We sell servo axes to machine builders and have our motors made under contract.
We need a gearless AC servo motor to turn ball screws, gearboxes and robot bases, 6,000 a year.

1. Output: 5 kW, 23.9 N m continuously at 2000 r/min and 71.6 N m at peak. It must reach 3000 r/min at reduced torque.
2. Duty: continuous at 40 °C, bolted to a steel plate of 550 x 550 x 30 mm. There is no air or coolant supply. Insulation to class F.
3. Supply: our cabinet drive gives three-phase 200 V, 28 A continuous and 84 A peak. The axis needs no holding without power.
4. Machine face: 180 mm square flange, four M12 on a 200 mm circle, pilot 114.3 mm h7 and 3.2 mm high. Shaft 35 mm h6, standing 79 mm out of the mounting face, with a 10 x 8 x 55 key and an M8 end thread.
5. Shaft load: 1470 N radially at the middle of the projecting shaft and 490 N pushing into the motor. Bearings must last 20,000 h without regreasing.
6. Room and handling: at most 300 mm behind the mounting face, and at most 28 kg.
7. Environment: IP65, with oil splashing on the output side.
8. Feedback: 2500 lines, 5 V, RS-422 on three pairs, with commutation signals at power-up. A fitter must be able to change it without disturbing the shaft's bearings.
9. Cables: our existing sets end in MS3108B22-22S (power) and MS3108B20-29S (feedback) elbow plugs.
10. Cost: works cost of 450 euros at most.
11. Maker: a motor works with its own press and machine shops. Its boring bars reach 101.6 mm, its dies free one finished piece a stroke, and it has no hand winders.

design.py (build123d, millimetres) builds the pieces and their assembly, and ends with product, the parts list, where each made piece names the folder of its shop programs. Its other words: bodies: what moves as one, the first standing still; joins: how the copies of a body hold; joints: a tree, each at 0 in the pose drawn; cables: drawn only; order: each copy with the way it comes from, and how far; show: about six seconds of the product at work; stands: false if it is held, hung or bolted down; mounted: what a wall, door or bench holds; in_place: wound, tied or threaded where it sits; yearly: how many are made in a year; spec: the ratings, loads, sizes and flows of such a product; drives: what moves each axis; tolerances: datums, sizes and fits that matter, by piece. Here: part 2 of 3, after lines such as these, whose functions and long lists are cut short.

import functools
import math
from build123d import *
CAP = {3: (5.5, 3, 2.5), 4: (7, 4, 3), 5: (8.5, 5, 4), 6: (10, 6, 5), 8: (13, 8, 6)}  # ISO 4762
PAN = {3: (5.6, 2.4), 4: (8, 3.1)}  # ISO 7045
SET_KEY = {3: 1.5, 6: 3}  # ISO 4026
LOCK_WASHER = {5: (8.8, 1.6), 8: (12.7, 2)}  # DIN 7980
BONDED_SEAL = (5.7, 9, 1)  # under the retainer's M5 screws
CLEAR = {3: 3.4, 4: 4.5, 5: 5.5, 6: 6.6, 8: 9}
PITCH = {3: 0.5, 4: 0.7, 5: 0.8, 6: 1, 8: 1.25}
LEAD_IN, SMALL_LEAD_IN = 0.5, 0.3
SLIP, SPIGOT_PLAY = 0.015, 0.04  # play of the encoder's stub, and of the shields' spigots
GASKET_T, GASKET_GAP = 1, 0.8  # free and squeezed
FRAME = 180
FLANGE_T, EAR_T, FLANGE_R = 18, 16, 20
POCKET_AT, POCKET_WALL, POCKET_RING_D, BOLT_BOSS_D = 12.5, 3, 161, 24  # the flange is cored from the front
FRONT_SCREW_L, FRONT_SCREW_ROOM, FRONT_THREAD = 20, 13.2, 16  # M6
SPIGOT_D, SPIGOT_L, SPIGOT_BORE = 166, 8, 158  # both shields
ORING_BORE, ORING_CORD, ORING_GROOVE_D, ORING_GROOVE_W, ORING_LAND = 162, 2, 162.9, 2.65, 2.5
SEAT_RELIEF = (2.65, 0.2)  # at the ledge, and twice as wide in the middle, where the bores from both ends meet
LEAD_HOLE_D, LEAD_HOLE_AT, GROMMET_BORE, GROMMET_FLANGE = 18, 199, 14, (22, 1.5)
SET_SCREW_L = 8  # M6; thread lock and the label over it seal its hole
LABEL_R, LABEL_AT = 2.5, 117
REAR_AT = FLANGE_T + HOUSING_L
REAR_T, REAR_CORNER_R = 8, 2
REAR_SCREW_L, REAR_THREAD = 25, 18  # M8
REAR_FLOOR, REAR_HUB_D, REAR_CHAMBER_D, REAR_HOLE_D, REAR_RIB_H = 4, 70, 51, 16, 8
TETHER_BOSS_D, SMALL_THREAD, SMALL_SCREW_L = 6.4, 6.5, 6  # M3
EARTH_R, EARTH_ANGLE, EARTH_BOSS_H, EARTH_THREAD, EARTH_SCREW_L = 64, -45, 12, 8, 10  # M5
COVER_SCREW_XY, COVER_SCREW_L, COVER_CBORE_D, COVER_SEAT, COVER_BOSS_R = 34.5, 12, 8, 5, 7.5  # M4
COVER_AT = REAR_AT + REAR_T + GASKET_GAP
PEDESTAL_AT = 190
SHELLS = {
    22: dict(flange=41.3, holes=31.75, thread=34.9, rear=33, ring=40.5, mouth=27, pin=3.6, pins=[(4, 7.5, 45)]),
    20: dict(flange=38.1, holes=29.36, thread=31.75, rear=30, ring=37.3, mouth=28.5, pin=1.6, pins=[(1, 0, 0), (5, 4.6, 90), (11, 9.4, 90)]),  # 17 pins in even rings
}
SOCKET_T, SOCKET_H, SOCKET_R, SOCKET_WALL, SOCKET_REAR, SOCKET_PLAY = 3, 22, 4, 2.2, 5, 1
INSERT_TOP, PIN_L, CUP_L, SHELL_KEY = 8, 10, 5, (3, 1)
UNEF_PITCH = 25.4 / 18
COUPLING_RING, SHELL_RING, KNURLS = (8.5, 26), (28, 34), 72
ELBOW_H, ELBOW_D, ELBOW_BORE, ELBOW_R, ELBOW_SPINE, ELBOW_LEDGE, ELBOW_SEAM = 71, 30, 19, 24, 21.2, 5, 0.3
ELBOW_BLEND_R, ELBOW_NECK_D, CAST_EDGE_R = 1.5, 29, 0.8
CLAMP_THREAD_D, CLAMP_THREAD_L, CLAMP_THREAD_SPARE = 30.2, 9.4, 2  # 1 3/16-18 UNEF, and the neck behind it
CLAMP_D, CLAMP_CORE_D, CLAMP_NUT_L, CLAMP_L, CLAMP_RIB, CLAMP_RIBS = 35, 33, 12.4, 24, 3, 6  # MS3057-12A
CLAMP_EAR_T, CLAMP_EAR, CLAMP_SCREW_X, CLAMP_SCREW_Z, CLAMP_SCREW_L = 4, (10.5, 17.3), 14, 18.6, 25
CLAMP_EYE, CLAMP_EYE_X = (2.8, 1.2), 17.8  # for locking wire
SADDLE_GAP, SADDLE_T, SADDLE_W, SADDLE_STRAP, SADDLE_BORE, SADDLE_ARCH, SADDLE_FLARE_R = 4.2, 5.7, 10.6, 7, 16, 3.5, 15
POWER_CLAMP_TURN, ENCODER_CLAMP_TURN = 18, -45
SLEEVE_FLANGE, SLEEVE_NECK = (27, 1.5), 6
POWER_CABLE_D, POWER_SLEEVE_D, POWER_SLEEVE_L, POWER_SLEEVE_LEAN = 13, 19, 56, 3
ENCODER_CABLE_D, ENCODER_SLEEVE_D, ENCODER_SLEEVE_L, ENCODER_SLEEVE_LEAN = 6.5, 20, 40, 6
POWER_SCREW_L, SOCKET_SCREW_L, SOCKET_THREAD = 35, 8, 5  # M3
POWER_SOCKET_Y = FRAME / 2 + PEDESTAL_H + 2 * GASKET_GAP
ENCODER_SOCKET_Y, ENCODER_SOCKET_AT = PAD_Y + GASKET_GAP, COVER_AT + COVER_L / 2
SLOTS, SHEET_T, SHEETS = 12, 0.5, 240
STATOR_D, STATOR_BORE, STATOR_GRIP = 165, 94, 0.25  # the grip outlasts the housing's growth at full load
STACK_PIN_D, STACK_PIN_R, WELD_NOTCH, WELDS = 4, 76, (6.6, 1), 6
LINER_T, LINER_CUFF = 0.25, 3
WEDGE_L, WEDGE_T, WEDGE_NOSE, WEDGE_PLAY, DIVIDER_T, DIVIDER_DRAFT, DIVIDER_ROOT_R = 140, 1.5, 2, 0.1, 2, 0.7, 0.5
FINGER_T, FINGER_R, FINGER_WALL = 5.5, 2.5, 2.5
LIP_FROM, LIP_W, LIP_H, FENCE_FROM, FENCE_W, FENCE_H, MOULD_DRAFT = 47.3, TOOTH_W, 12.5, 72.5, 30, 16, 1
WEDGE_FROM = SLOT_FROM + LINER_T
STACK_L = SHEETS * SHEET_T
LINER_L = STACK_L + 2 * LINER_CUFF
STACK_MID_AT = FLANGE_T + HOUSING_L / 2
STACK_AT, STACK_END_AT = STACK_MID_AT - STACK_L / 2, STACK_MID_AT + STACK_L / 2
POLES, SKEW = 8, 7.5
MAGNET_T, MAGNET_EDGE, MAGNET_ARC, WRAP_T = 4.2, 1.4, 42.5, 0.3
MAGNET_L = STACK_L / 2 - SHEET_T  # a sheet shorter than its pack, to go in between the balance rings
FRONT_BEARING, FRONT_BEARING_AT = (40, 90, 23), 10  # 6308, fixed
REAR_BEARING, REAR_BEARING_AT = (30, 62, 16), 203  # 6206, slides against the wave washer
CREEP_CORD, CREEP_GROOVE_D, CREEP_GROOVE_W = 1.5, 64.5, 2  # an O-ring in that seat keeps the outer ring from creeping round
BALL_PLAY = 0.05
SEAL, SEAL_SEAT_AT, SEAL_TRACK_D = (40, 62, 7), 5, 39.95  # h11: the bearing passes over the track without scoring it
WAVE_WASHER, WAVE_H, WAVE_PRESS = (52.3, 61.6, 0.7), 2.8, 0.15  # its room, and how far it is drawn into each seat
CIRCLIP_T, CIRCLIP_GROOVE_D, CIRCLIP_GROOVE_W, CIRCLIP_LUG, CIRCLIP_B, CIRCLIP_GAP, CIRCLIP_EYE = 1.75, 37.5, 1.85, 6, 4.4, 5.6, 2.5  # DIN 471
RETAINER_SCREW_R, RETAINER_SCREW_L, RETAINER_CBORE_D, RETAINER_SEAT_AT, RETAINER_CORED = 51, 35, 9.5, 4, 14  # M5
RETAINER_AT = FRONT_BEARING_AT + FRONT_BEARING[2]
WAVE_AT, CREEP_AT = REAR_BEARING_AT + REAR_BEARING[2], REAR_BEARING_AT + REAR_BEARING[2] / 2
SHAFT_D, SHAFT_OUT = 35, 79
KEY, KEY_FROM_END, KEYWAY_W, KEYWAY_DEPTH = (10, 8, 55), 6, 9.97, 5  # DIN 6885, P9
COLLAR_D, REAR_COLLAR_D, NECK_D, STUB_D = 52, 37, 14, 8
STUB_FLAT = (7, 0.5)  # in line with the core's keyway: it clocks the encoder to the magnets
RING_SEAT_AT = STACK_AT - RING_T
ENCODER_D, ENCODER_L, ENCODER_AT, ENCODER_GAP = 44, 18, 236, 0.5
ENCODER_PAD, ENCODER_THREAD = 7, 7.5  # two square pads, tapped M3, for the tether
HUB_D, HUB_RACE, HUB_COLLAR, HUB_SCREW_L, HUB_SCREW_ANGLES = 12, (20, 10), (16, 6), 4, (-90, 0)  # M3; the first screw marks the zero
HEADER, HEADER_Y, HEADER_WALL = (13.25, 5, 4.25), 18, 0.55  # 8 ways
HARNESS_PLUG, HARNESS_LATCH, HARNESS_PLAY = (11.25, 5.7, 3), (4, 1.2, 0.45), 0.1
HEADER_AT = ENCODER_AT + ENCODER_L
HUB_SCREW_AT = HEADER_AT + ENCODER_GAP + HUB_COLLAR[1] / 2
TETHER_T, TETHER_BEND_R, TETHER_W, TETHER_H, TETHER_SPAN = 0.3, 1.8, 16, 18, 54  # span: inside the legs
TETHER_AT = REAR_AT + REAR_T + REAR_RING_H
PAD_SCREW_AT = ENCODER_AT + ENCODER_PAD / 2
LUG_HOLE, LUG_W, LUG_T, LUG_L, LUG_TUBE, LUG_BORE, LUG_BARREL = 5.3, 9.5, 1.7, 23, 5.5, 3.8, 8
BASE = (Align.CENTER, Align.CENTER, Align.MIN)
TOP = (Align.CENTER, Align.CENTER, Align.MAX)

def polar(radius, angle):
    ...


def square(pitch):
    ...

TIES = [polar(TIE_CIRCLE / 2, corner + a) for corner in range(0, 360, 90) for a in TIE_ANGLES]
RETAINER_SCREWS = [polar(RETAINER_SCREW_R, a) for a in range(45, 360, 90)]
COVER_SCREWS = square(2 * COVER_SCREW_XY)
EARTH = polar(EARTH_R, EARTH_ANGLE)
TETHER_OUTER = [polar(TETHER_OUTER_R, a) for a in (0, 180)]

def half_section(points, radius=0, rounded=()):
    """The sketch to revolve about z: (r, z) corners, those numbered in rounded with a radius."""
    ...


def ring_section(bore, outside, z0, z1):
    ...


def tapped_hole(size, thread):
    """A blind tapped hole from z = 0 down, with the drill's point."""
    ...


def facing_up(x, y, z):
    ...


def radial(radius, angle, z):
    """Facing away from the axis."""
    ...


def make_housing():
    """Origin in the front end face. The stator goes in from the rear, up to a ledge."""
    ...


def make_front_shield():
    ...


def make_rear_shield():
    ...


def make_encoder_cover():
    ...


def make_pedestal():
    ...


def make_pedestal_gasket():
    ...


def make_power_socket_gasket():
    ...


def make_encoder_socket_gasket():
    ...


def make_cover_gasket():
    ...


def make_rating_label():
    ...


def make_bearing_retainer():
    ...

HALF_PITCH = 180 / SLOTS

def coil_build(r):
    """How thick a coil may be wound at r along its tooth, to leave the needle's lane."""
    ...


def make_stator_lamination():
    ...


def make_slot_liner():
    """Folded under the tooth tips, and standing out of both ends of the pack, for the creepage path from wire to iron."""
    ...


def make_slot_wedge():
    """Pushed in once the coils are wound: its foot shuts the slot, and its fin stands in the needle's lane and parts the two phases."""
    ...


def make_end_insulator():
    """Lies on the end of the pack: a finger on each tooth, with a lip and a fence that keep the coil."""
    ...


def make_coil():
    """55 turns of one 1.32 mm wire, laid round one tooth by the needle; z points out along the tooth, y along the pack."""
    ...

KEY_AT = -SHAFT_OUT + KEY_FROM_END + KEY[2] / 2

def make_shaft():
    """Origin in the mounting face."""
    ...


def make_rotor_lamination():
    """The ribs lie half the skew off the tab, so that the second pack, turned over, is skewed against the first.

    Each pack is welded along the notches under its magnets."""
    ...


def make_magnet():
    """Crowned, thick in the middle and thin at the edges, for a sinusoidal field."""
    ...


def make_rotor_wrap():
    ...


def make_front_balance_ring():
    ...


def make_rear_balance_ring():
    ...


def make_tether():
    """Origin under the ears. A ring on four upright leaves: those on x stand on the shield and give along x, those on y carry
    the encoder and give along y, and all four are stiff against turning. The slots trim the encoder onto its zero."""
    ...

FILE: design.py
def encoder_spindle(play=0):
    with BuildPart() as spindle:
        Cylinder(HUB_D / 2 + play, ENCODER_L + ENCODER_GAP, align=BASE)
        with Locations((0, 0, ENCODER_L / 2)):
            Cylinder(HUB_RACE[0] / 2 + play, HUB_RACE[1] + 2 * play)
    return spindle.part


def make_encoder_body():
    """Origin in its front face. The header on its back opens toward +y; the plug's latch catches in the window."""
    room = HARNESS_PLUG[0] + HARNESS_PLAY, HEADER[1], HEADER[2] - 2 * HEADER_WALL
    with BuildPart() as body:
        Cylinder(ENCODER_D / 2, ENCODER_L, align=BASE)
        chamfer(body.edges().sort_by(Axis.Z)[-1], SMALL_LEAD_IN)
        Box(ENCODER_PAD, TETHER_SPAN, ENCODER_PAD, align=BASE)
        with Locations(*[Rot(0, 0, a) * facing_up(0, TETHER_SPAN / 2, ENCODER_PAD / 2) for a in (0, 180)]):
            add(tapped_hole(3, ENCODER_THREAD), mode=Mode.SUBTRACT)
        add(encoder_spindle(BALL_PLAY), mode=Mode.SUBTRACT)
        with Locations((0, HEADER_Y, ENCODER_L)):
            Box(*HEADER, align=BASE)
            with Locations((0, 2 * HEADER_WALL, HEADER_WALL)):
                Box(*room, align=BASE, mode=Mode.SUBTRACT)
                Box(HARNESS_LATCH[0] + HARNESS_PLAY, HARNESS_LATCH[1] + HARNESS_PLAY, HEADER[2], align=BASE, mode=Mode.SUBTRACT)
    return body.part


def make_encoder_hub():
    """In the body's axes."""
    with BuildPart() as hub:
        add(encoder_spindle())
        with Locations((0, 0, ENCODER_L + ENCODER_GAP)):
            Cylinder(HUB_COLLAR[0] / 2, HUB_COLLAR[1], align=BASE)
        Hole(STUB_D / 2)
        chamfer(hub.edges().filter_by(GeomType.CIRCLE).group_by(Edge.radius)[0], SMALL_LEAD_IN)
        with Locations(*[radial(HUB_COLLAR[0] / 2, a, HUB_SCREW_AT - ENCODER_AT) for a in HUB_SCREW_ANGLES]):
            Hole(3 / 2, HUB_COLLAR[0] / 2 - 1)
    return hub.part


def make_harness_plug():
    """In the header's axes."""
    (wide, long, high), nose, top = HARNESS_LATCH, 2 * HEADER_WALL - HEADER[1] / 2, HEADER_WALL + HARNESS_PLUG[2]
    with BuildPart() as body:
        with Locations((0, nose + HARNESS_PLUG[1] / 2, HEADER_WALL)):
            Box(*HARNESS_PLUG, align=BASE)
        with BuildSketch(Plane.YZ):
            with Locations((2 * HEADER_WALL, top)):
                Polygon((-long / 2, 0), (long / 2, 0), (long / 2, high), align=None)
        extrude(amount=wide / 2, both=True)
    return body.part


# ---- Sockets, plugs and cable clamps. Origin under the socket's flange, z up; the cable leaves along -x.


def contacts(shell):
    return [polar(r, start + 360 * k / count) for count, r, start in SHELLS[shell]["pins"] for k in range(count)]


def socket(shell):
    s = SHELLS[shell]
    with BuildPart() as body:
        with BuildSketch():
            RectangleRounded(s["flange"], s["flange"], SOCKET_R)
        extrude(amount=SOCKET_T)
        Cylinder(s["thread"] / 2, SOCKET_H, align=BASE)
        Cylinder(s["rear"] / 2, SOCKET_REAR, align=TOP)
        with BuildSketch(Plane.XY.offset(INSERT_TOP)):
            Circle(s["thread"] / 2 - SOCKET_WALL)
            with Locations((0, s["thread"] / 2 - SOCKET_WALL)):
                Rectangle(SHELL_KEY[0], 2 * SHELL_KEY[1], mode=Mode.SUBTRACT)
        extrude(amount=SOCKET_H, mode=Mode.SUBTRACT)
        with Locations(*[(x, y, INSERT_TOP) for x, y in contacts(shell)]):
            Cylinder(s["pin"] / 2, PIN_L, align=BASE)
        with Locations(*[(x, y, -SOCKET_REAR) for x, y in contacts(shell)]):
            Cylinder(0.75 * s["pin"], CUP_L, align=TOP)  # solder cups
        with Locations(*square(s["holes"])):
            Hole(CLEAR[3] / 2)
    return body.part


def make_power_socket():
    return socket(22)


def make_encoder_socket():
    return socket(20)


def plug(shell):
    """Barrel with its insert, coupling ring, the ring that holds the split shell, and the elbow."""
    s = SHELLS[shell]
    ring, barrel, reach = s["ring"] / 2, s["thread"] / 2 - SOCKET_WALL - 0.1, s["mouth"] - CLAMP_THREAD_SPARE
    (c0, c1), (s0, s1) = COUPLING_RING, SHELL_RING
    with BuildPart() as body:
        revolve(half_section([(0, INSERT_TOP), (barrel, INSERT_TOP), (barrel, SOCKET_H), (s["thread"] / 2, SOCKET_H), (s["thread"] / 2, c0), (ring - 1, c0), (ring - 0.5, c0 + 0.5),
                              (ring - 0.5, c1 - 0.5), (ring - 1, c1), (ring - 2.5, c1), (ring - 2.5, s0), (ring - 1, s0), (ring - 0.5, s0 + 0.5), (ring - 0.5, s1 - 0.5), (ring - 1, s1),
                              (ring - 2, s1), (ring - 2, s1 - 1), (ELBOW_BORE / 2, s1 - 1), (ELBOW_BORE / 2, c1), (0, c1)]), Axis.Z)
        for z0, z1 in ((c1 - 9, c1 - 1), (s0 + 1, s1 - 1.5)):  # straight knurls
            with BuildSketch(Plane.XY.offset(z0)):
                Polygon(*[polar(ring - 0.45 * (k % 2), 180 * k / KNURLS) for k in range(2 * KNURLS)], align=None)
                Circle(ring - 1, mode=Mode.SUBTRACT)
            extrude(amount=z1 - z0)
        with Locations((0, 0, INSERT_TOP)):
            with Locations(*contacts(shell)):
                Cylinder(s["pin"] / 2, PIN_L + 1, align=BASE, mode=Mode.SUBTRACT)
            with Locations((0, barrel)):
                Box(SHELL_KEY[0] + 0.2, 2 * SHELL_KEY[1], SOCKET_H - INSERT_TOP, align=BASE, mode=Mode.SUBTRACT)
        with BuildLine(Plane.XZ):
            FilletPolyline((0, s1 - 1), (0, ELBOW_H), (-reach, ELBOW_H), radius=ELBOW_R)
        with BuildSketch(Plane.XY.offset(s1 - 1)) as section:
            Circle(ELBOW_D / 2)
            with Locations(*[(ELBOW_LEDGE + ELBOW_D / 2, side * (ELBOW_SPINE + ELBOW_D) / 2) for side in (1, -1)]):
                Rectangle(ELBOW_D, ELBOW_D, mode=Mode.SUBTRACT)
            fillet([v for v in section.vertices() if abs(v.Y) > 1], ELBOW_BLEND_R)
            with PolarLocations(ELBOW_D / 2, 2):  # the seam between the halves
                Rectangle(2 * ELBOW_SEAM, ELBOW_SEAM, mode=Mode.SUBTRACT)
            Circle(ELBOW_BORE / 2, mode=Mode.SUBTRACT)
        sweep()
        for start, d, long in ((reach, ELBOW_NECK_D, CLAMP_THREAD_SPARE), (s["mouth"], CLAMP_THREAD_D, CLAMP_THREAD_L - SLEEVE_FLANGE[1])):
            with BuildSketch(Plane((-start, 0, ELBOW_H), z_dir=(-1, 0, 0))):
                Circle(d / 2)
                Circle(ELBOW_BORE / 2 + 1, mode=Mode.SUBTRACT)
            extrude(amount=long)
    return body.part


def make_power_plug():
    return plug(22)


def make_encoder_plug():
    return plug(20)


def make_clamp_nut():
    """Origin at its mouth, z along the cable, the ears on x."""
    with BuildPart() as nut:
        Cylinder(CLAMP_D / 2, CLAMP_NUT_L, align=BASE)
        with BuildSketch():  # flutes between the grip ribs
            Circle(CLAMP_D)
            Circle(CLAMP_CORE_D / 2, mode=Mode.SUBTRACT)
            with PolarLocations(0, CLAMP_RIBS):
                Rectangle(2 * CLAMP_D, CLAMP_RIB, align=(Align.MIN, Align.CENTER), mode=Mode.SUBTRACT)
        extrude(amount=CLAMP_THREAD_L, mode=Mode.SUBTRACT)
        with BuildSketch(Plane.XZ) as ears:
            with Locations(*[(side * sum(CLAMP_EAR) / 2, CLAMP_NUT_L) for side in (1, -1)]):
                Rectangle(CLAMP_EAR[1] - CLAMP_EAR[0], CLAMP_L - CLAMP_NUT_L, align=(Align.CENTER, Align.MIN))
            fillet(ears.vertices().group_by(Axis.Y)[-1], 3)
            with Locations((CLAMP_EYE_X, CLAMP_NUT_L + CLAMP_EYE[1]), (-CLAMP_EYE_X, CLAMP_NUT_L + CLAMP_EYE[1])):
                Circle(CLAMP_EYE[0] / 2)
                Circle(CLAMP_EYE[1] / 2, mode=Mode.SUBTRACT)
            with Locations((CLAMP_SCREW_X, CLAMP_SCREW_Z), (-CLAMP_SCREW_X, CLAMP_SCREW_Z)):
                Circle(CLEAR[4] / 2, mode=Mode.SUBTRACT)
        extrude(amount=CLAMP_EAR_T / 2, both=True)
        Cylinder(CLAMP_THREAD_D / 2, CLAMP_THREAD_L, align=BASE, mode=Mode.SUBTRACT)
        Hole(ELBOW_BORE / 2)
    return nut.part


def make_clamp_saddle():
    """In the nut's axes, on the +y side: tapped at +x, clear at -x. An arched strap that flares into a boss at each end."""
    back, crown, start = SADDLE_GAP + SADDLE_T, SADDLE_BORE / 2 + SADDLE_ARCH, CLAMP_SCREW_X - SADDLE_W / 2
    with BuildPart() as saddle:
        with BuildSketch(Plane.XZ.offset(-SADDLE_GAP)) as plan:
            with Locations((CLAMP_SCREW_X, CLAMP_SCREW_Z), (-CLAMP_SCREW_X, CLAMP_SCREW_Z)):
                Circle(SADDLE_W / 2)
            with Locations((0, CLAMP_SCREW_Z + SADDLE_W / 2)):
                Rectangle(2 * CLAMP_SCREW_X, SADDLE_STRAP, align=(Align.CENTER, Align.MAX))
            fillet([v for v in plan.vertices() if abs(v.X) < start + 1 and v.Y < CLAMP_SCREW_Z - 1], SADDLE_FLARE_R)
        extrude(amount=SADDLE_GAP - crown - 1)
        with BuildSketch() as side:
            with BuildLine():
                Polyline((start, back), (CLAMP_D, back), (CLAMP_D, 0), (-CLAMP_D, 0), (-CLAMP_D, back), (-start, back))
                ThreePointArc((-start, back), (0, crown), (start, back))
            make_face()
            fillet([v for v in side.vertices() if abs(v.X) < CLAMP_SCREW_X], SADDLE_T)
        extrude(amount=CLAMP_L, mode=Mode.INTERSECT)
        outside = saddle.faces().filter_by(lambda f: f.bounding_box().min.Y > back - 0.01)
        fillet([e for e in outside.edges() if sum(e in f.edges() for f in outside) == 1], CAST_EDGE_R)
        Cylinder(SADDLE_BORE / 2, CLAMP_L, align=BASE, mode=Mode.SUBTRACT)
        for x, d in ((CLAMP_SCREW_X, 4), (-CLAMP_SCREW_X, CLEAR[4])):
            with Locations(facing_up(x, back, CLAMP_SCREW_Z)):
                Hole(d / 2)
    return saddle.part


def cable_sleeve(cable, outside, length, droop):
    """In the nut's axes: the nut traps its flange, the saddles pinch it, and it guards the cable where it leaves."""
    pinched, flange = SADDLE_BORE / 2 + 0.3, CLAMP_THREAD_L - SLEEVE_FLANGE[1]
    start, end = Plane.XY.offset(CLAMP_L), Plane(sleeve_end(length, droop))
    with BuildPart() as sleeve:
        revolve(half_section([(cable / 2, flange), (SLEEVE_FLANGE[0] / 2, flange), (SLEEVE_FLANGE[0] / 2, CLAMP_THREAD_L), (ELBOW_BORE / 2, CLAMP_THREAD_L),
                              (ELBOW_BORE / 2, CLAMP_NUT_L), (pinched, CLAMP_NUT_L + 1), (pinched, CLAMP_L), (cable / 2, CLAMP_L)]), Axis.Z)
        for plane, r in ((start, pinched), (end.offset(SLEEVE_NECK - length), outside / 2), (end, outside / 2 - 0.5)):
            with BuildSketch(plane):
                Circle(r)
        loft(ruled=True)
        for plane in (start, end):
            with BuildSketch(plane):
                Circle(cable / 2)
        loft(mode=Mode.SUBTRACT)
    return sleeve.part


def sleeve_end(length, droop):
    return Pos(0, 0, CLAMP_L) * Rot(droop, 0, 0) * Pos(0, 0, length)


def make_power_cable_sleeve():
    return cable_sleeve(POWER_CABLE_D, POWER_SLEEVE_D, POWER_SLEEVE_L, POWER_SLEEVE_LEAN)


def make_encoder_cable_sleeve():
    return cable_sleeve(ENCODER_CABLE_D, ENCODER_SLEEVE_D, ENCODER_SLEEVE_L, ENCODER_SLEEVE_LEAN)


# ---- Standard parts


def make_cap_screw(size, length):
    head, high, key = CAP[size]
    with BuildPart() as screw:
        Cylinder(head / 2, high, align=BASE)
        chamfer(screw.edges().sort_by(Axis.Z)[-1], size / 12)
        Cylinder(size / 2, length, align=TOP)
        with BuildSketch(Plane.XY.offset(high)):
            RegularPolygon(key / 2, 6, major_radius=False)
        extrude(amount=-0.55 * high, mode=Mode.SUBTRACT)
    return screw.part


def make_pan_screw(size, length):
    head, high = PAN[size]
    with BuildPart() as screw:
        Cylinder(head / 2, high, align=BASE)
        fillet(screw.edges().sort_by(Axis.Z)[-1], 0.55 * high)
        Cylinder(size / 2, length, align=TOP)
        with BuildSketch(Plane.XY.offset(high)):
            with PolarLocations(0, 2, 0, 180):
                Rectangle(size, size / 5)
        extrude(amount=-0.6 * high, mode=Mode.SUBTRACT)
    return screw.part


def make_set_screw(size, length):
    with BuildPart() as screw:
        Cylinder(size / 2, length, align=TOP)
        chamfer(screw.edges().sort_by(Axis.Z)[0], size / 10)
        with BuildSketch():
            RegularPolygon(SET_KEY[size] / 2, 6, major_radius=False)
        extrude(amount=-size / 2, mode=Mode.SUBTRACT)
    return screw.part


def make_lock_washer(size):
    outside, t = LOCK_WASHER[size]
    with BuildPart() as washer:
        revolve(ring_section(size + 0.1, outside, 0, t), Axis.Z)
        with Locations(Location((outside / 2, 0, t / 2), (30, 0, 0))):
            Box(outside / 2, 0.12 * t + 0.1, 4 * t, mode=Mode.SUBTRACT)
    return washer.part


def race_d(bearing):
    return bearing[0] + 0.32 * (bearing[1] - bearing[0])


def row_of_balls(bearing, play=0):
    bore, outside, width = bearing
    with BuildPart() as row:
        with Locations((0, 0, width / 2)):
            Torus((bore + outside) / 4, 0.15 * (outside - bore) + play)
    return row.part


def make_inner_ring(bearing):
    with BuildPart() as ring:
        revolve(ring_section(bearing[0], race_d(bearing), 0, bearing[2]), Axis.Z)
        chamfer(ring.edges().filter_by(GeomType.CIRCLE).group_by(Edge.radius)[0], bearing[2] / 16)
        add(row_of_balls(bearing, BALL_PLAY), mode=Mode.SUBTRACT)
    return ring.part


def make_outer_ring(bearing):
    """With its balls, and the seals, which lie a little under the faces."""
    bore, outside, width = bearing
    r, lip, edge = race_d(bearing) / 2 + BALL_PLAY, outside / 2 - 0.1 * (outside - bore), width / 16
    with BuildPart() as ring:
        revolve(half_section([(r, 0.3), (lip, 0.3), (lip, 0), (outside / 2 - edge, 0), (outside / 2, edge), (outside / 2, width - edge), (outside / 2 - edge, width),
                              (lip, width), (lip, width - 0.3), (r, width - 0.3)]), Axis.Z)
        add(row_of_balls(bearing))
    return ring.part


def make_oil_seal():
    """The air side lies on z = 0. It faces the bearing, and the sprung lip faces the oil outside."""
    r, h, w = SEAL_TRACK_D / 2, (SEAL[1] - SEAL_TRACK_D) / 2, SEAL[2]
    case = [(0.93, 0), (1, 0.1), (1, 0.9), (0.93, 1), (0.76, 1), (0.72, 0.95), (0.72, 0.28)]
    lip = [(0.3, 0.28), (0.25, 0.42), (0.3, 0.56), (0.3, 0.76), (0.36, 0.8), (0.36, 0.88), (0.3, 0.95), (0.23, 0.95), (0, 0.72), (0.205, 0.28), (0.22, 0.19), (0, 0.1), (0, 0.04), (0.22, 0)]
    with BuildPart() as seal:
        revolve(half_section([*[(r + a * h, b * w) for a, b in case], *[(r + a * w, b * w) for a, b in lip]]), Axis.Z)
    return seal.part


def make_o_ring(bore, cord):
    with BuildPart() as ring:
        Torus((bore + cord) / 2, cord / 2)
    return ring.part


def make_bonded_seal():
    with BuildPart() as seal:
        revolve(ring_section(BONDED_SEAL[0], BONDED_SEAL[1], 0, BONDED_SEAL[2]), Axis.Z)
    return seal.part


def make_lead_grommet():
    """Its groove starts on z = 0, the outside of the wall."""
    (flange, t), wall, bore, neck = GROMMET_FLANGE, (FRAME - SPIGOT_D) / 2 + LEAD_IN, GROMMET_BORE / 2, LEAD_HOLE_D / 2
    corners = [(bore, t), (flange / 2, t), (flange / 2, 0), (neck, 0), (neck, -wall), (flange / 2, -wall), (flange / 2, -wall - t), (bore, -wall - t)]
    with BuildPart() as grommet:
        revolve(half_section(corners, 0.8 * t, (0, 1, 6, 7)), Axis.Z)
    return grommet.part


def make_wave_washer():
    bore, outside, t = WAVE_WASHER
    wave = (WAVE_H - t) / 2 + WAVE_PRESS
    rims = [Edge.make_spline([(*polar(d / 2, a), wave + wave * math.cos(math.radians(3 * a))) for a in range(0, 360, 10)], periodic=True) for d in (bore, outside)]
    with BuildPart() as washer:
        extrude(Face.make_surface_from_curves(*rims), amount=t, dir=(0, 0, 1))
    return washer.part


def make_circlip():
    inner, lug = CIRCLIP_GROOVE_D / 2, 2 * CIRCLIP_EYE
    across = (CIRCLIP_GAP + lug) / 2
    down = math.sqrt((inner + CIRCLIP_LUG - CIRCLIP_EYE) ** 2 - across**2)
    with BuildPart() as ring:
        with BuildSketch() as flat:
            with Locations((0, 0.2 * CIRCLIP_B)):
                Circle(inner + 0.8 * CIRCLIP_B)
            with Locations((-across, -0.6 * inner), (across, -0.6 * inner)):
                Rectangle(lug, inner + CIRCLIP_LUG, align=(Align.CENTER, Align.MAX))
            Circle(inner + CIRCLIP_LUG, mode=Mode.INTERSECT)
            Circle(inner, mode=Mode.SUBTRACT)
            Rectangle(CIRCLIP_GAP, inner + 2 * CIRCLIP_LUG, align=(Align.CENTER, Align.MAX), mode=Mode.SUBTRACT)
            fillet(flat.vertices(), 0.15 * CIRCLIP_B)
            with Locations((-across, -down), (across, -down)):
                Circle(CIRCLIP_EYE / 2, mode=Mode.SUBTRACT)
        extrude(amount=CIRCLIP_T)
    return ring.part


def make_key():
    with BuildPart() as key:
        with BuildSketch():
            SlotOverall(KEY[2], KEY[0], rotation=90)
        extrude(amount=KEY[1])
        chamfer(key.edges().filter_by(Plane.XY), LEAD_IN)
    return key.part


def make_earth_lug():
    """The palm lies on z = 0, and the wire leaves along +x."""
    end = LUG_L - LUG_W / 2
    with BuildPart() as lug:
        with BuildSketch():
            Circle(LUG_W / 2)
            Rectangle(end - LUG_BARREL + 1, LUG_W, align=(Align.MIN, Align.CENTER))
            Circle(LUG_HOLE / 2, mode=Mode.SUBTRACT)
        extrude(amount=LUG_T)
        with BuildSketch(Plane.YZ.offset(end)):
            with Locations((0, LUG_TUBE / 2 + 0.1)):
                Circle(LUG_TUBE / 2)
                Circle(LUG_BORE / 2, mode=Mode.SUBTRACT)
        extrude(amount=-LUG_BARREL)
    return lug.part


# ---- Places. The motor lies on the floor, its shaft along +y.

MOTOR = Location((0, 0, FRAME / 2), (90, 0, 0))


def at(depth, x=0, y=0, turn=0):
    """A piece whose z points to the rear."""
    return MOTOR * Location((x, y, depth), (0, 0, turn))


def forward(depth, x=0, y=0, turn=0):
    """A piece turned over about y, so that its z points to the front."""
    return at(depth, x, y, turn) * Rot(0, 180, 0)


def on_top(depth, height, x=0):
    """A piece whose z points up, that high over the axis."""
    return Location((x, -depth, FRAME / 2 + height))


POWER_SOCKET = on_top(PEDESTAL_AT, POWER_SOCKET_Y)
ENCODER_SOCKET = on_top(ENCODER_SOCKET_AT, ENCODER_SOCKET_Y)
POWER_OUTLET = POWER_SOCKET * Location((-SHELLS[22]["mouth"], 0, ELBOW_H), (0, -90, 0))
ENCODER_OUTLET = ENCODER_SOCKET * Location((-SHELLS[20]["mouth"], 0, ELBOW_H), (0, -90, 0))
CLAMPS = [POWER_OUTLET * Rot(0, 0, POWER_CLAMP_TURN), ENCODER_OUTLET * Rot(0, 0, ENCODER_CLAMP_TURN)]
SADDLES = [clamp * Rot(0, 0, turn) for clamp in CLAMPS for turn in (0, 180)]
TEETH = [k * 2 * HALF_PITCH for k in range(SLOTS)]
POLE_ANGLES = [(k + 0.5) * 360 / POLES for k in range(POLES)]
SQUEEZE = (GASKET_T - GASKET_GAP) / 2

EARTH_AT = REAR_AT + REAR_FLOOR - EARTH_BOSS_H
ORING_MID = ORING_LAND + ORING_GROOVE_W / 2
HUB_SCREW_TIPS = (STUB_D / 2 - STUB_FLAT[1], (STUB_D - SLIP) / 2)

if __name__ == "__main__":
    stator_sheet, rotor_sheet, liner, wedge, coil, magnet = make_stator_lamination(), make_rotor_lamination(), make_slot_liner(), make_slot_wedge(), make_coil(), make_magnet()
    insulator, o_ring, clamp_nut, saddle = make_end_insulator(), make_o_ring(ORING_BORE, ORING_CORD), make_clamp_nut(), make_clamp_saddle()
    hub_screw, small_screw = make_set_screw(3, HUB_SCREW_L), make_pan_screw(3, SMALL_SCREW_L)
    front_screw, rear_screw, retainer_screw = make_cap_screw(6, FRONT_SCREW_L), make_cap_screw(8, REAR_SCREW_L), make_cap_screw(5, RETAINER_SCREW_L)
    cover_screw, power_screw, socket_screw = make_cap_screw(4, COVER_SCREW_L), make_cap_screw(3, POWER_SCREW_L), make_cap_screw(3, SOCKET_SCREW_L)
    clamp_screw, rear_washer, bonded_seal = make_pan_screw(4, CLAMP_SCREW_L), make_lock_washer(8), make_bonded_seal()
    assembly = Compound(children=[
        at(FLANGE_T) * make_housing(),  # Housing-1
        at(0) * make_front_shield(),  # Front shield-1
        at(REAR_AT) * make_rear_shield(),  # Rear shield-1
        at(COVER_AT) * make_encoder_cover(),  # Encoder cover-1
        at(COVER_AT - GASKET_GAP - SQUEEZE) * make_cover_gasket(),  # Cover gasket-1
        on_top(LABEL_AT, FRAME / 2) * make_rating_label(),  # Rating label-1
        *[at(depth) * o_ring for depth in (FLANGE_T + ORING_MID, REAR_AT - ORING_MID)],  # O-ring
        *[forward(POCKET_AT, x, y) * front_screw for x, y in TIES],  # Front screw, thread lock
        *[at(REAR_AT + REAR_T, x, y) * rear_washer for x, y in TIES],  # Rear lock washer
        *[at(REAR_AT + REAR_T + LOCK_WASHER[8][1], x, y) * rear_screw for x, y in TIES],  # Rear screw
        *[at(COVER_AT + COVER_SEAT, x, y) * cover_screw for x, y in COVER_SCREWS],  # Cover screw, thread lock
        *[at(STACK_AT + k * SHEET_T) * stator_sheet for k in range(SHEETS)],  # Stator lamination
        *[place * insulator for place in (forward(STACK_AT), at(STACK_END_AT))],  # End insulator
        *[at(STACK_AT - LINER_CUFF, turn=a + HALF_PITCH) * liner for a in TEETH],  # Slot liner
        *[at(STACK_MID_AT, turn=a + HALF_PITCH) * radial(WEDGE_FROM, 0, 0) * wedge for a in TEETH],  # Slot wedge
        *[at(STACK_MID_AT, turn=a) * Plane.YZ.location * coil for a in TEETH],  # Coil
        on_top(STACK_MID_AT, STATOR_D / 2 - WELD_NOTCH[1] + SET_SCREW_L) * make_set_screw(6, SET_SCREW_L),  # Stator set screw, thread lock-1
        at(0) * make_shaft(),  # Shaft-1
        at(KEY_AT, y=KEYWAY_DEPTH - SHAFT_D / 2) * Rot(90, 0, 0) * make_key(),  # Key-1
        *[(at(STACK_AT + k * SHEET_T) if k < SHEETS / 2 else forward(STACK_AT + (k + 1) * SHEET_T)) * rotor_sheet for k in range(SHEETS)],  # Rotor lamination
        *[at(depth + SHEET_T / 2, turn=a + skew) * magnet for depth, skew in ((STACK_AT, SKEW / 2), (STACK_MID_AT, -SKEW / 2)) for a in POLE_ANGLES],  # Rotor magnet
        at(STACK_AT) * make_rotor_wrap(),  # Rotor wrap-1
        at(RING_SEAT_AT) * make_front_balance_ring(),  # Front balance ring-1
        at(STACK_END_AT) * make_rear_balance_ring(),  # Rear balance ring-1
        at(FRONT_BEARING_AT) * make_inner_ring(FRONT_BEARING),  # Front bearing inner ring-1
        at(FRONT_BEARING_AT) * make_outer_ring(FRONT_BEARING),  # Front bearing outer ring-1
        at(REAR_BEARING_AT) * make_inner_ring(REAR_BEARING),  # Rear bearing inner ring-1
        at(REAR_BEARING_AT) * make_outer_ring(REAR_BEARING),  # Rear bearing outer ring-1
        at(FRONT_BEARING_AT - CIRCLIP_T) * make_circlip(),  # Circlip-1
        at(RETAINER_AT) * make_bearing_retainer(),  # Bearing retainer-1
        *[forward(RETAINER_SEAT_AT, x, y) * bonded_seal for x, y in RETAINER_SCREWS],  # Bonded seal
        *[forward(RETAINER_SEAT_AT - BONDED_SEAL[2], x, y) * retainer_screw for x, y in RETAINER_SCREWS],  # Retainer screw, thread lock
        at(WAVE_AT - WAVE_PRESS) * make_wave_washer(),  # Wave washer-1
        at(CREEP_AT) * make_o_ring(REAR_BEARING[1], CREEP_CORD),  # Bearing O-ring-1
        forward(SEAL_SEAT_AT) * make_oil_seal(),  # Oil seal-1
        forward(EARTH_AT, *EARTH, turn=EARTH_ANGLE - 90) * make_earth_lug(),  # Earth lug-1
        forward(EARTH_AT - LUG_T, *EARTH) * make_lock_washer(5),  # Earth lock washer-1
        forward(EARTH_AT - LUG_T - LOCK_WASHER[5][1], *EARTH) * make_cap_screw(5, EARTH_SCREW_L),  # Earth screw-1
        at(TETHER_AT) * make_tether(),  # Encoder tether-1
        at(ENCODER_AT) * make_encoder_body(),  # Encoder body-1
        at(ENCODER_AT) * make_encoder_hub(),  # Encoder hub-1
        *[MOTOR * radial(tip + HUB_SCREW_L, a, HUB_SCREW_AT) * hub_screw for tip, a in zip(HUB_SCREW_TIPS, HUB_SCREW_ANGLES)],  # Hub set screw, thread lock
        at(HEADER_AT, y=HEADER_Y) * make_harness_plug(),  # Harness plug-1
        *[MOTOR * radial(TETHER_SPAN / 2 + TETHER_T, a, PAD_SCREW_AT) * small_screw for a in (90, 270)],  # Encoder screw, thread lock
        *[at(TETHER_AT + TETHER_T, x, y) * small_screw for x, y in TETHER_OUTER],  # Encoder screw, thread lock
        on_top(LEAD_HOLE_AT, FRAME / 2) * make_lead_grommet(),  # Lead grommet-1
        on_top(PEDESTAL_AT, FRAME / 2 - SQUEEZE) * make_pedestal_gasket(),  # Pedestal gasket-1
        on_top(PEDESTAL_AT, FRAME / 2 + GASKET_GAP) * make_pedestal(),  # Pedestal-1
        POWER_SOCKET * Pos(0, 0, SQUEEZE - GASKET_T) * make_power_socket_gasket(),  # Power socket gasket-1
        ENCODER_SOCKET * Pos(0, 0, SQUEEZE - GASKET_T) * make_encoder_socket_gasket(),  # Encoder socket gasket-1
        POWER_SOCKET * make_power_socket(),  # Power socket-1
        ENCODER_SOCKET * make_encoder_socket(),  # Encoder socket-1
        *[POWER_SOCKET * Pos(x, y, SOCKET_T) * power_screw for x, y in square(SHELLS[22]["holes"])],  # Power socket screw, thread lock
        *[ENCODER_SOCKET * Pos(x, y, SOCKET_T) * socket_screw for x, y in square(SHELLS[20]["holes"])],  # Encoder socket screw, thread lock
        POWER_SOCKET * make_power_plug(),  # Power plug-1
        ENCODER_SOCKET * make_encoder_plug(),  # Encoder plug-1
        *[place * clamp_nut for place in CLAMPS],  # Clamp nut
        *[place * saddle for place in SADDLES],  # Clamp saddle
        *[place * facing_up(-CLAMP_SCREW_X, SADDLE_GAP + SADDLE_T, CLAMP_SCREW_Z) * clamp_screw for place in SADDLES],  # Clamp screw
        POWER_OUTLET * make_power_cable_sleeve(),  # Power cable sleeve-1
        ENCODER_OUTLET * make_encoder_cable_sleeve(),  # Encoder cable sleeve-1
    ])


# ---- Wiring. Inside the motor, leads and links are sleeved, laced to the coils and varnished with them

LEAD_D, LINK_D, BUNDLE_D, FINE_WIRE_D = 4.4, 3.4, 4, 0.8
EARTH_LANE, STAR_LANE, BIGHT_LANE, LEAD_BEND_R, LEAD_LEVELS_AT = 70, 69, 73, 13.5, (203, 208.5)
LOOP_R, LOOP_RISE, HARNESS_PITCH = 9, 6, 1.25
HARNESS = [  # the encoder's ways 1 to 8, from -x: socket contact, colour
    (9, "red"), (10, "black"),  # 5 V on H, 0 V on G
    (3, "blue"), (11, "violet"),  # A+ and A- on A and B
    (12, "green"), (4, "yellow"),  # B+ and B- on C and D
    (13, "orange"), (14, "white"),  # Z+ and Z- on E and F
]
PHASES = [  # socket contact, first coil, where the lead's bight turns back, radius of its lane over the coils, colour
    (0, 30, -15, 64.5, "red"),
    (1, 150, 200, 59.5, "white"),
    (2, 90, 150, 54.5, "blue"),
]
FRONT, BACK, UP, DOWN, LEFT = (0, 1, 0), (0, -1, 0), (0, 0, 1), (0, 0, -1), (-1, 0, 0)


def world(x, y, depth):
    return [x, -depth, FRAME / 2 + y]


def way_of(place, local):
    return list((place * Pos(local)).position - place.position)


def via(point, heading):
    return ["stator", list(point), list(Vector(heading).normalized())]


def round_the_axis(radius, angle, depth, way, sink=0):
    """A point on a wire that runs round the shaft, and sinks toward the front."""
    x, y = polar(way, angle + 90)
    return via(world(*polar(radius, angle), depth), (x, sink, y))


def coil_top(radius):
    return STACK_END_AT + FINGER_T + LINER_T + coil_build(radius)


def wire(d, colour, *points):
    return {"d": d, "finish": f"{colour} rubber", "through": list(points)}


def through_the_pedestal(contact):
    """From a cup, through the grommet, into a lane round the axis behind the coils."""
    x, y = contacts(22)[contact]
    cup, way = (POWER_SOCKET * Pos(x, y, -SOCKET_REAR - CUP_L)).position, -math.copysign(1, x)
    return [via(cup, DOWN), via(world(0.45 * x, (FRAME + SPIGOT_D) / 4, LEAD_HOLE_AT - 0.45 * y), (0, -0.3, -1)),
            round_the_axis(EARTH_LANE, 90 + 20 * way, LEAD_LEVELS_AT[y < 0], way)]


def phase_lead(contact, first, turn, lane, colour):
    """Its bight gives the 50 mm by which the socket is lifted for soldering; it is drawn back and tied to the coils through the open rear end."""
    way, depth, inner = math.copysign(1, turn - first), LEAD_LEVELS_AT[contacts(22)[contact][1] < 0], BIGHT_LANE - 2 * LEAD_BEND_R
    run = [round_the_axis(BIGHT_LANE, a, depth, way) for a in range(turn, round(90 + 40 * way), round(-35 * way))]
    x, y = polar(1, turn)
    bend = Vector(x, y) * (BIGHT_LANE - LEAD_BEND_R) + Vector(-y, x) * way * LEAD_BEND_R
    return wire(LEAD_D, colour, *through_the_pedestal(contact), *run[::-1], via(world(bend.X, bend.Y, depth), (-x, 0, -y)),
                round_the_axis(inner, turn, depth, -way), round_the_axis(lane, first - 3 * way, coil_top(lane) + 1, -way, 0.4))


def link(start, end, lane, colour, side):
    """From a wire's end on one coil to that on another, over the coils between. side: the starts lie on +1, the finishes on -1."""
    return wire(LINK_D, colour, round_the_axis(lane, start + 3 * side, coil_top(lane) + 0.5, 1, -0.3),
                *[round_the_axis(lane, a, coil_top(lane) + 2.5, 1) for a in range(start + 15, end, 30)],
                round_the_axis(lane, end + 3 * side, coil_top(lane) + 0.5, 1, 0.3))


def earth_lead():
    """Hangs out of the rear end until its lug is screwed to the shield; its arc round the housing lets the shield be drawn off."""
    return wire(LEAD_D, "green", *through_the_pedestal(3), *[round_the_axis(EARTH_LANE, a, -LUG_END.Y, -1) for a in (40, 5)], via(LUG_END, (-1, 0, -1)))


def harness_wire(k, contact, colour):
    """From the encoder's plug to a cup of the socket, with a loop that lets the cover be lifted to reach the plug."""
    y, depth = HEADER_Y + 2 * HEADER_WALL - HEADER[1] / 2 + HARNESS_PLUG[1], HEADER_AT + HEADER[2] / 2
    radius, layer, (cup_x, cup_y) = LOOP_R + (1.5 - k // 2) * FINE_WIRE_D, depth + (k % 2 - 0.5) * FINE_WIRE_D, contacts(20)[contact]
    loop = [via(world(LOOP_R - polar(radius, a)[0], y + polar(radius, a)[1], layer + LOOP_RISE * min(a / 270, 1)), (polar(1, a)[1], -0.15 * (a < 270), polar(1, a)[0]))
            for a in range(90, 361, 90)]
    return wire(FINE_WIRE_D, colour, via(world((k - 3.5) * HARNESS_PITCH, y, depth), UP), *loop, via(world(cup_x / 2, y + LOOP_R, layer + LOOP_RISE - 1), (0, 0.3, 1)),
                via(world(cup_x, ENCODER_SOCKET_Y - SOCKET_REAR - CUP_L, ENCODER_SOCKET_AT - cup_y), UP))


def through_the_elbow(place, shell, x, y):
    end = SHELLS[shell]["mouth"] + CLAMP_THREAD_L
    points = [((x, y, COUPLING_RING[1]), UP), ((x, y, ELBOW_H - ELBOW_R), UP), ((-ELBOW_R, y, ELBOW_H + x), LEFT), ((-end, y, ELBOW_H + x), LEFT)]
    return [via((place * Pos(p)).position, way_of(place, heading)) for p, heading in points]


def along_the_sleeve(outlet, length, droop):
    return [via((outlet * place).position, way_of(outlet * place, UP)) for place in (Pos(0, 0, CLAMP_THREAD_L), Pos(0, 0, CLAMP_L), sleeve_end(length, droop))]


LUG_END = (forward(EARTH_AT, *EARTH, turn=EARTH_ANGLE - 90) * Pos(LUG_L - LUG_W / 2, 0, LUG_TUBE / 2)).position
ENCODER_TAIL = (ENCODER_OUTLET * sleeve_end(ENCODER_SLEEVE_L, ENCODER_SLEEVE_LEAN)).position + Vector(-11, -7, 0)


def copies(name, count, first=1):
    return [f"{name}-{k}" for k in range(first, first + count)]


def made(folder, material, finish, **more):
    return {"folder": folder, "material": material, "finish": finish, **more}


def bought(name, material, finish, grams, **more):
    return {"bought": name, "material": material, "finish": finish, "grams": grams, **more}


def thread(male, d, pitch, start, end):
    return {"male": male, "d": d, "pitch": pitch, "from": list(start), "to": list(end)}


def socket_threads(shell):
    return [thread(True, SHELLS[shell]["thread"], UNEF_PITCH, (0, 0, SOCKET_H), (0, 0, INSERT_TOP - 1))]


def plug_threads(shell):
    s = SHELLS[shell]
    return [thread(False, s["thread"], UNEF_PITCH, (0, 0, COUPLING_RING[0]), (0, 0, SOCKET_H)),
            thread(True, CLAMP_THREAD_D, UNEF_PITCH, (SLEEVE_FLANGE[1] - CLAMP_THREAD_L - s["mouth"], 0, ELBOW_H), (-s["mouth"], 0, ELBOW_H))]


def put(names, way, travel):
    return {"put": [names] if isinstance(names, str) else names, "from": list(way), "travel": travel}


def fit(d, z, band, ra=1.6, **more):
    return {"at": [d / 2, 0, z], "size": band, "ra": ra, **more}


def shoulder(d, z, band):
    return {"at": [d / 2, 0, z], "place": band}


def relieved(k):
    """Whether stator sheet k lies over one of the seat's reliefs."""
    depth = (k + 0.5) * SHEET_T
    return depth < SEAT_RELIEF[0] or abs(depth - STACK_L / 2) < SEAT_RELIEF[0]


def stacked(sheets):
    return [{"put": sheets[:1]}, *[put(sheet, BACK, 1) for sheet in sheets[1:]]]


STATOR_SHEETS, ROTOR_SHEETS = copies("Stator lamination", SHEETS), copies("Rotor lamination", SHEETS)
MAGNETS, COILS, LINERS, WEDGES = copies("Rotor magnet", 2 * POLES), copies("Coil", SLOTS), copies("Slot liner", SLOTS), copies("Slot wedge", SLOTS)
PACKS, RINGS = (ROTOR_SHEETS[:SHEETS // 2], ROTOR_SHEETS[SHEETS // 2:]), ["Front balance ring-1", "Rear balance ring-1"]
ENCODER = "hollow-shaft servo encoder 44 mm, bore 8, optical, 2500 lines, 8-pole commutation, wire-saving, RS-422, 5 V 0.2 A, 6000 r/min, to 120 C"
OLIVE = "#59634a paint"
TOP_SPEED = 3000  # r/min

product = {
    "name": "AC servo motor, 5 kW, 180 mm flange",
    "yearly": 6000,
    "pieces": {
        "Housing": made("housing", "aluminium 6063-T6", "black paint"),
        "Front shield": made("front_shield", "aluminium A380", "#26262a paint"),
        "Rear shield": made("rear_shield", "aluminium A380", "aluminium"),
        "Encoder cover": made("encoder_cover", "aluminium A380", "#77767a paint"),
        "Pedestal": made("pedestal", "aluminium A380", "black paint"),
        "Cover gasket": made("cover_gasket", "rubber NBR", "black rubber"),
        "Pedestal gasket": made("pedestal_gasket", "rubber NBR", "black rubber"),
        "Power socket gasket": made("power_socket_gasket", "rubber NBR", "black rubber"),
        "Encoder socket gasket": made("encoder_socket_gasket", "rubber NBR", "black rubber"),
        "Rating label": made("rating_label", "PET", "white plastic"),
        "Bearing retainer": made("bearing_retainer", "structural steel S355", "zinc steel"),
        "Stator lamination": made("stator_lamination", "electrical steel M400-50A", "grey steel"),
        "End insulator": made("end_insulator", "PPS-GF40", "#8a6f4d plastic"),
        "Slot liner": bought("creased slot liner, class F, NMN laminate 0.25 (aramid paper on both faces of polyester)", "aramid paper", "#efe6c8 plastic", 2.4, flexible=True),
        "Slot wedge": made("slot_wedge", "PPS-GF40", "#8a6f4d plastic"),
        "Coil": bought("enamelled copper wire, class H, grade 2, 1.32 mm, 55 turns wound on the tooth", "copper", "copper", 212),
        "Shaft": made("shaft", "steel C45", "bright steel"),
        "Rotor lamination": made("rotor_lamination", "electrical steel M400-50A", "grey steel"),
        "Rotor magnet": bought(f"NdFeB N42SH arc magnet, 30 x {MAGNET_L} x {MAGNET_T}, nickel plated", "NdFeB", "nickel", 47),
        "Rotor wrap": bought("aramid banding tape in epoxy, wound on the magnets", "aramid fabric", "#c9a53c plastic", 14, flexible=True),
        "Front balance ring": made("front_balance_ring", "brass C260", "brass"),
        "Rear balance ring": made("rear_balance_ring", "brass C260", "brass"),
        "Encoder tether": made("encoder_tether", "stainless spring steel 301", "stainless steel", flexible=True),
        "Encoder body": bought(ENCODER, "aluminium", "aluminium", 65, threads=[
            thread(False, 3, PITCH[3], (0, side * TETHER_SPAN / 2, ENCODER_PAD / 2), (0, side * (TETHER_SPAN / 2 - ENCODER_THREAD), ENCODER_PAD / 2)) for side in (1, -1)]),
        "Encoder hub": bought(ENCODER, "stainless steel", "stainless steel", 25, threads=[
            thread(False, 3, PITCH[3], *[(*polar(d / 2, a), HUB_SCREW_AT - ENCODER_AT) for d in (HUB_COLLAR[0], STUB_D)]) for a in HUB_SCREW_ANGLES]),
        "Harness plug": bought("keyed plug of the encoder's lead, with latch, 8 contacts, 1 A, to 125 C", "nylon PA9T", "white plastic", 0.2),
        "Front bearing inner ring": bought("ball bearing 6308-2RZ/C3, 40 x 90 x 23", "bearing steel 100Cr6", "bright steel", 190),
        "Front bearing outer ring": bought("ball bearing 6308-2RZ/C3, 40 x 90 x 23", "bearing steel 100Cr6", "bright steel", 445),
        "Rear bearing inner ring": bought("ball bearing 6206-2RZ/C3, 30 x 62 x 16", "bearing steel 100Cr6", "bright steel", 60),
        "Rear bearing outer ring": bought("ball bearing 6206-2RZ/C3, 30 x 62 x 16", "bearing steel 100Cr6", "bright steel", 140),
        "Oil seal": bought("rotary shaft seal 40 x 62 x 7, type AS, nbr", "rubber", "black rubber", 27.1),
        "O-ring": {"bought": f"ORING {ORING_BORE}x{ORING_CORD}"},
        "Bearing O-ring": {"bought": f"ORING {REAR_BEARING[1]}x{CREEP_CORD}"},
        "Wave washer": bought("wave spring washer for bearing 6206, 61.6 x 52.3 x 0.7, 4.5 high when free, 120 N at 2.8", "spring steel", "bright steel", 4.6, flexible=True),
        "Bonded seal": bought("bonded seal M5, 5.7 x 9 x 1, nitrile lip", "zinc steel", "zinc steel", 0.3),
        "Lead grommet": bought("silicone grommet for an 18 mm hole, 18 x 14, 7.5 mm wall", "silicone", "black rubber", 1.5),
        "Circlip": bought("shaft circlip DIN 471 40 x 1.75, groove 37.5 x 1.85", "spring steel", "blackened spring steel", 6, flexible=True),
        "Key": bought("parallel key DIN6885 A 10 x 8 x 55, steel C45", "steel C45", "bright steel", 33),
        "Earth lug": bought("bare ring terminal 6 mm2, M5", "copper, tinned", "tin", 2.2),
        "Power socket": bought("panel socket MS3102A22-22P, 4 pins, 46 A, 500 V", "aluminium", OLIVE, 45, threads=socket_threads(22)),
        "Encoder socket": bought("panel socket MS3102A20-29P, 17 pins, 13 A", "aluminium", OLIVE, 38, threads=socket_threads(20)),
        "Power plug": bought("elbow plug MS3108B22-22S, 4 contacts, 46 A, 500 V", "aluminium", OLIVE, 115, threads=plug_threads(22)),
        "Encoder plug": bought("elbow plug MS3108B20-29S, 17 contacts, 13 A", "aluminium", OLIVE, 100, threads=plug_threads(20)),
        "Clamp nut": bought("cable clamp MS3057-12A", "aluminium", OLIVE, 14, threads=[thread(False, CLAMP_THREAD_D, UNEF_PITCH, (0, 0, 0), (0, 0, CLAMP_THREAD_L))]),
        "Clamp saddle": bought("saddle of cable clamp MS3057-12A", "aluminium", OLIVE, 4, threads=[
            thread(False, 4, PITCH[4], (CLAMP_SCREW_X, SADDLE_GAP, CLAMP_SCREW_Z), (CLAMP_SCREW_X, SADDLE_GAP + SADDLE_T, CLAMP_SCREW_Z))]),
        "Power cable sleeve": bought("rubber cable bushing MS3420-12, taped, for 13 mm cable", "rubber", "#2c2c30 rubber", 13),
        "Encoder cable sleeve": bought("rubber cable bushing MS3420-12, taped, for 6.5 mm cable", "rubber", "#2c2c30 rubber", 19),
        "Front screw, thread lock": {"bought": f"ISO4762 M6x{FRONT_SCREW_L}", "finish": "blackened steel"},
        "Rear screw": {"bought": f"ISO4762 M8x{REAR_SCREW_L}", "finish": "blackened steel"},
        "Retainer screw, thread lock": {"bought": f"ISO4762 M5x{RETAINER_SCREW_L}", "finish": "blackened steel"},
        "Cover screw, thread lock": {"bought": f"ISO4762 M4x{COVER_SCREW_L}", "finish": "blackened steel"},
        "Hub set screw, thread lock": {"bought": f"ISO4026 M3x{HUB_SCREW_L}", "finish": "blackened steel"},
        "Earth screw": {"bought": f"ISO4762 M5x{EARTH_SCREW_L}", "finish": "zinc steel"},
        "Power socket screw, thread lock": {"bought": f"ISO4762 M3x{POWER_SCREW_L}", "finish": "blackened steel"},
        "Encoder socket screw, thread lock": {"bought": f"ISO4762 M3x{SOCKET_SCREW_L}", "finish": "blackened steel"},
        "Encoder screw, thread lock": {"bought": f"ISO7045 M3x{SMALL_SCREW_L}", "finish": "zinc steel"},
        "Clamp screw": {"bought": f"ISO7045 M4x{CLAMP_SCREW_L}", "finish": "zinc steel"},
        "Stator set screw, thread lock": {"bought": f"ISO4026 M6x{SET_SCREW_L}", "finish": "blackened steel"},
        "Rear lock washer": bought("spring lock washer M8, DIN 7980, square section, 8.1 x 12.7 x 2", "spring steel", "blackened steel", 1),
        "Earth lock washer": bought("spring lock washer M5, DIN 7980, square section, 5.1 x 8.8 x 1.6", "zinc steel", "zinc steel", 0.4),
    },
    "bodies": {
        "stator": ["Housing-1"],
        "rotor": ["Shaft-1", "Key-1", *ROTOR_SHEETS, *MAGNETS, "Rotor wrap-1", *RINGS, "Front bearing inner ring-1", "Rear bearing inner ring-1", "Circlip-1",
                  "Encoder hub-1", *copies("Hub set screw, thread lock", 2)],
    },
    "joins": [
        *[[sheet, "Housing-1", "press"] for k, sheet in enumerate(STATOR_SHEETS) if not relieved(k)],  # shrunk in, with the housing at 150 C
        *[[a, b, "weld"] for a, b in zip(STATOR_SHEETS, STATOR_SHEETS[1:])],  # along five notches; the top one is left free
        *[[c, "End insulator-1", "tie"] for c in COILS],  # each is wound round its tooth and both insulators, and varnished
        *[[piece, STATOR_SHEETS[SHEETS // 2], "glue"] for piece in LINERS],  # the varnish bonds them to every sheet
        *[[wedge, liner, "glue"] for wedge, liner in zip(WEDGES, LINERS)],  # by the same varnish
        *[[a, b, "weld"] for pack in PACKS for a, b in zip(pack, pack[1:])],  # by laser, along the four notches
        *[[sheet, "Shaft-1", "press"] for sheet in ROTOR_SHEETS],  # each pack is warmed to 300 C and dropped on
        *[[piece, "Shaft-1", "press"] for piece in [*RINGS, "Front bearing inner ring-1", "Rear bearing inner ring-1", "Key-1"]],
        *[[m, ROTOR_SHEETS[SHEETS // 4 + k // POLES * SHEETS // 2], "glue"] for k, m in enumerate(MAGNETS)],  # to every sheet of their pack
        *[["Rotor wrap-1", m, "glue"] for m in MAGNETS],
        ["Oil seal-1", "Front shield-1", "press"],
        ["Rating label-1", "Housing-1", "glue"],
        ["Harness plug-1", "Encoder body-1", "snap"],
    ],
    "joints": [{"name": "shaft", "type": "hinge", "on": "stator", "moves": "rotor", "at": world(0, 0, 0), "axis": FRONT}],
    "drives": [{"joint": "shaft", "by": ["Coil-1", "Rotor magnet-1"], "rated": 23.9, "peak": 71.6, "speed": TOP_SPEED * 6, "brake": False}],
    # Supply, from the drive in the machine's cabinet, which also holds the stop circuit and brakes the motor:
    #   200 V three-phase, 28 A, 84 A at peak: power plug A, B, C, 6 mm2 leads U, V, W, 4 mm2 links, four coils in parallel each, star ring
    #   protective earth: power plug D, 6 mm2 lead, lug and screw on the rear shield, its bare spigot in the housing;
    #     from the housing's bare band through the pedestal's feet and lands to the socket's shell
    #   5 V, 0.2 A: encoder plug H and G, harness, encoder
    #   signals A, B, Z (U, V, W at start-up), RS-422: encoder, harness, encoder plug A to F; the cable's shield ends on J
    "cables": [
        *[phase_lead(*phase) for phase in PHASES],
        *[link(a, a + 90, lane, colour, 1) for _, first, _, lane, colour in PHASES for a in range(first - 90, first + 180, 90)],
        *[link(a, a + 30, STAR_LANE, "black", -1) for a in range(120, 450, 30)],
        earth_lead(),
        *[harness_wire(k, *way) for k, way in enumerate(HARNESS)],
        *[wire(LEAD_D, colour, *through_the_elbow(POWER_SOCKET, 22, x / 2, y / 2)) for (x, y), colour in zip(contacts(22), ("red", "white", "blue", "green"))],
        wire(BUNDLE_D, "grey", *through_the_elbow(ENCODER_SOCKET, 20, 0, 0)),
        wire(POWER_CABLE_D, "black", *along_the_sleeve(POWER_OUTLET, POWER_SLEEVE_L + 5, POWER_SLEEVE_LEAN)),
        wire(ENCODER_CABLE_D, "black", *along_the_sleeve(ENCODER_OUTLET, ENCODER_SLEEVE_L, ENCODER_SLEEVE_LEAN), via(ENCODER_TAIL, (-1, -0.8, 0))),
    ],
    "order": [
        {"group": "wound stator", "steps": [
            *stacked(STATOR_SHEETS),
            put(LINERS, BACK, LINER_L),
            put("End insulator-1", FRONT, 10),
            put("End insulator-2", BACK, 10),
            {"put": COILS, "in_place": "wound"},
            put(WEDGES, BACK, WEDGE_L + LIP_H),
        ]},
        {"group": "front pack", "steps": stacked(PACKS[0])},  # each pack is stacked and welded on a keyed mandrel
        {"group": "rear pack", "steps": stacked(PACKS[1])},
        {"group": "rotor", "steps": [
            {"put": ["Shaft-1"]},
            *[put(piece, BACK, travel) for piece, travel in ((RINGS[0], 210), ("@front pack", 205), ("@rear pack", 145), (RINGS[1], 85))],
            *[put(m, way_of(at(0, turn=POLE_ANGLES[k % POLES]), (1, 0, 0)), 15) for k, m in enumerate(MAGNETS)],
            {"put": ["Rotor wrap-1"], "in_place": "wound"},
            put(["Rear bearing inner ring-1", "Rear bearing outer ring-1"], BACK, 60),
        ]},
        {"group": "front end", "steps": [
            {"put": ["Front shield-1"]},
            put(["Front bearing inner ring-1", "Front bearing outer ring-1"], BACK, 30),
            put("Bearing retainer-1", BACK, 10),
            put(copies("Bonded seal", 4), FRONT, 10),
            put(copies("Retainer screw, thread lock", 4), FRONT, 45),
            put("O-ring-1", BACK, 20),
            put("@rotor", BACK, 125),
            put("Circlip-1", FRONT, 95),
        ]},
        {"group": "rear end", "steps": [
            {"put": ["Rear shield-1"]},
            put("O-ring-2", FRONT, 20),
            put("Wave washer-1", FRONT, 25),
            put("Bearing O-ring-1", FRONT, 15),
            *[put(piece, FRONT, 20) for piece in ("Earth lug-1", "Earth lock washer-1", "Earth screw-1")],
        ]},
        {"group": "cover", "steps": [
            {"put": ["Encoder cover-1"]},
            *[put(piece, UP, 15) for piece in ("Encoder socket gasket-1", "Encoder socket-1")],
            put(copies("Encoder socket screw, thread lock", 4), UP, 25),
        ]},
        {"group": "encoder", "steps": [
            {"put": ["Encoder body-1", "Encoder hub-1"]},
            put("Encoder tether-1", BACK, 30),
            put("Encoder screw, thread lock-1", UP, 10),
            put("Encoder screw, thread lock-2", DOWN, 10),
        ]},
        {"put": ["Housing-1"]},
        put("@wound stator", BACK, 185),
        put(["Stator set screw, thread lock-1", "Lead grommet-1"], UP, 15),
        put("Pedestal gasket-1", UP, 10),
        put("Pedestal-1", UP, 10),
        put("Power socket gasket-1", UP, 10),
        put("Power socket-1", UP, 50),  # soldered to the leads at this height, while both ends of the housing are open
        put(copies("Power socket screw, thread lock", 4), UP, 60),
        put("@front end", FRONT, 250),
        put(copies("Front screw, thread lock", 8), FRONT, 35),
        put("@rear end", BACK, 60),
        put(copies("Rear lock washer", 8), BACK, 10),
        put(copies("Rear screw", 8), BACK, 30),
        put("Oil seal-1", FRONT, 90),
        put("Key-1", DOWN, 10),
        put("@encoder", BACK, 30),
        put("Hub set screw, thread lock-1", DOWN, 10),  # on the flat

        put("Hub set screw, thread lock-2", (1, 0, 0), 10),
        put(copies("Encoder screw, thread lock", 2, 3), BACK, 30),  # tightened at the zero, with direct current locking the rotor
        put("Cover gasket-1", BACK, 35),
        put("Harness plug-1", UP, 6),
        put("@cover", BACK, 35),
        put(copies("Cover screw, thread lock", 4), BACK, 50),
        put("Rating label-1", UP, 10),
        put("Power plug-1", UP, 20),  # each plug is pushed on, and only its coupling ring is screwed down
        put("Encoder plug-1", UP, 20),
        *[put(sleeve, way_of(place, UP), 10) for sleeve, place in zip(("Power cable sleeve-1", "Encoder cable sleeve-1"), CLAMPS)],
        *[put(nut, way_of(place, UP), 90) for nut, place in zip(copies("Clamp nut", 2), CLAMPS)],
        *[put(f"Clamp saddle-{k + 1}", way_of(place, (0, 1, 0)), 10) for k, place in enumerate(SADDLES)],
        *[put(f"Clamp screw-{k + 1}", way_of(place, (0, 1, 0)), CLAMP_SCREW_L + 2) for k, place in enumerate(SADDLES)],
    ],
    "show": [
        {"move": {"shaft": 180}, "seconds": 1},
        {"move": {"shaft": 90}, "seconds": 0.7},
        {"move": {"shaft": 1170}, "seconds": 2.5, "steady": True},
        {"move": {"shaft": 0}, "seconds": 1.8},
    ],
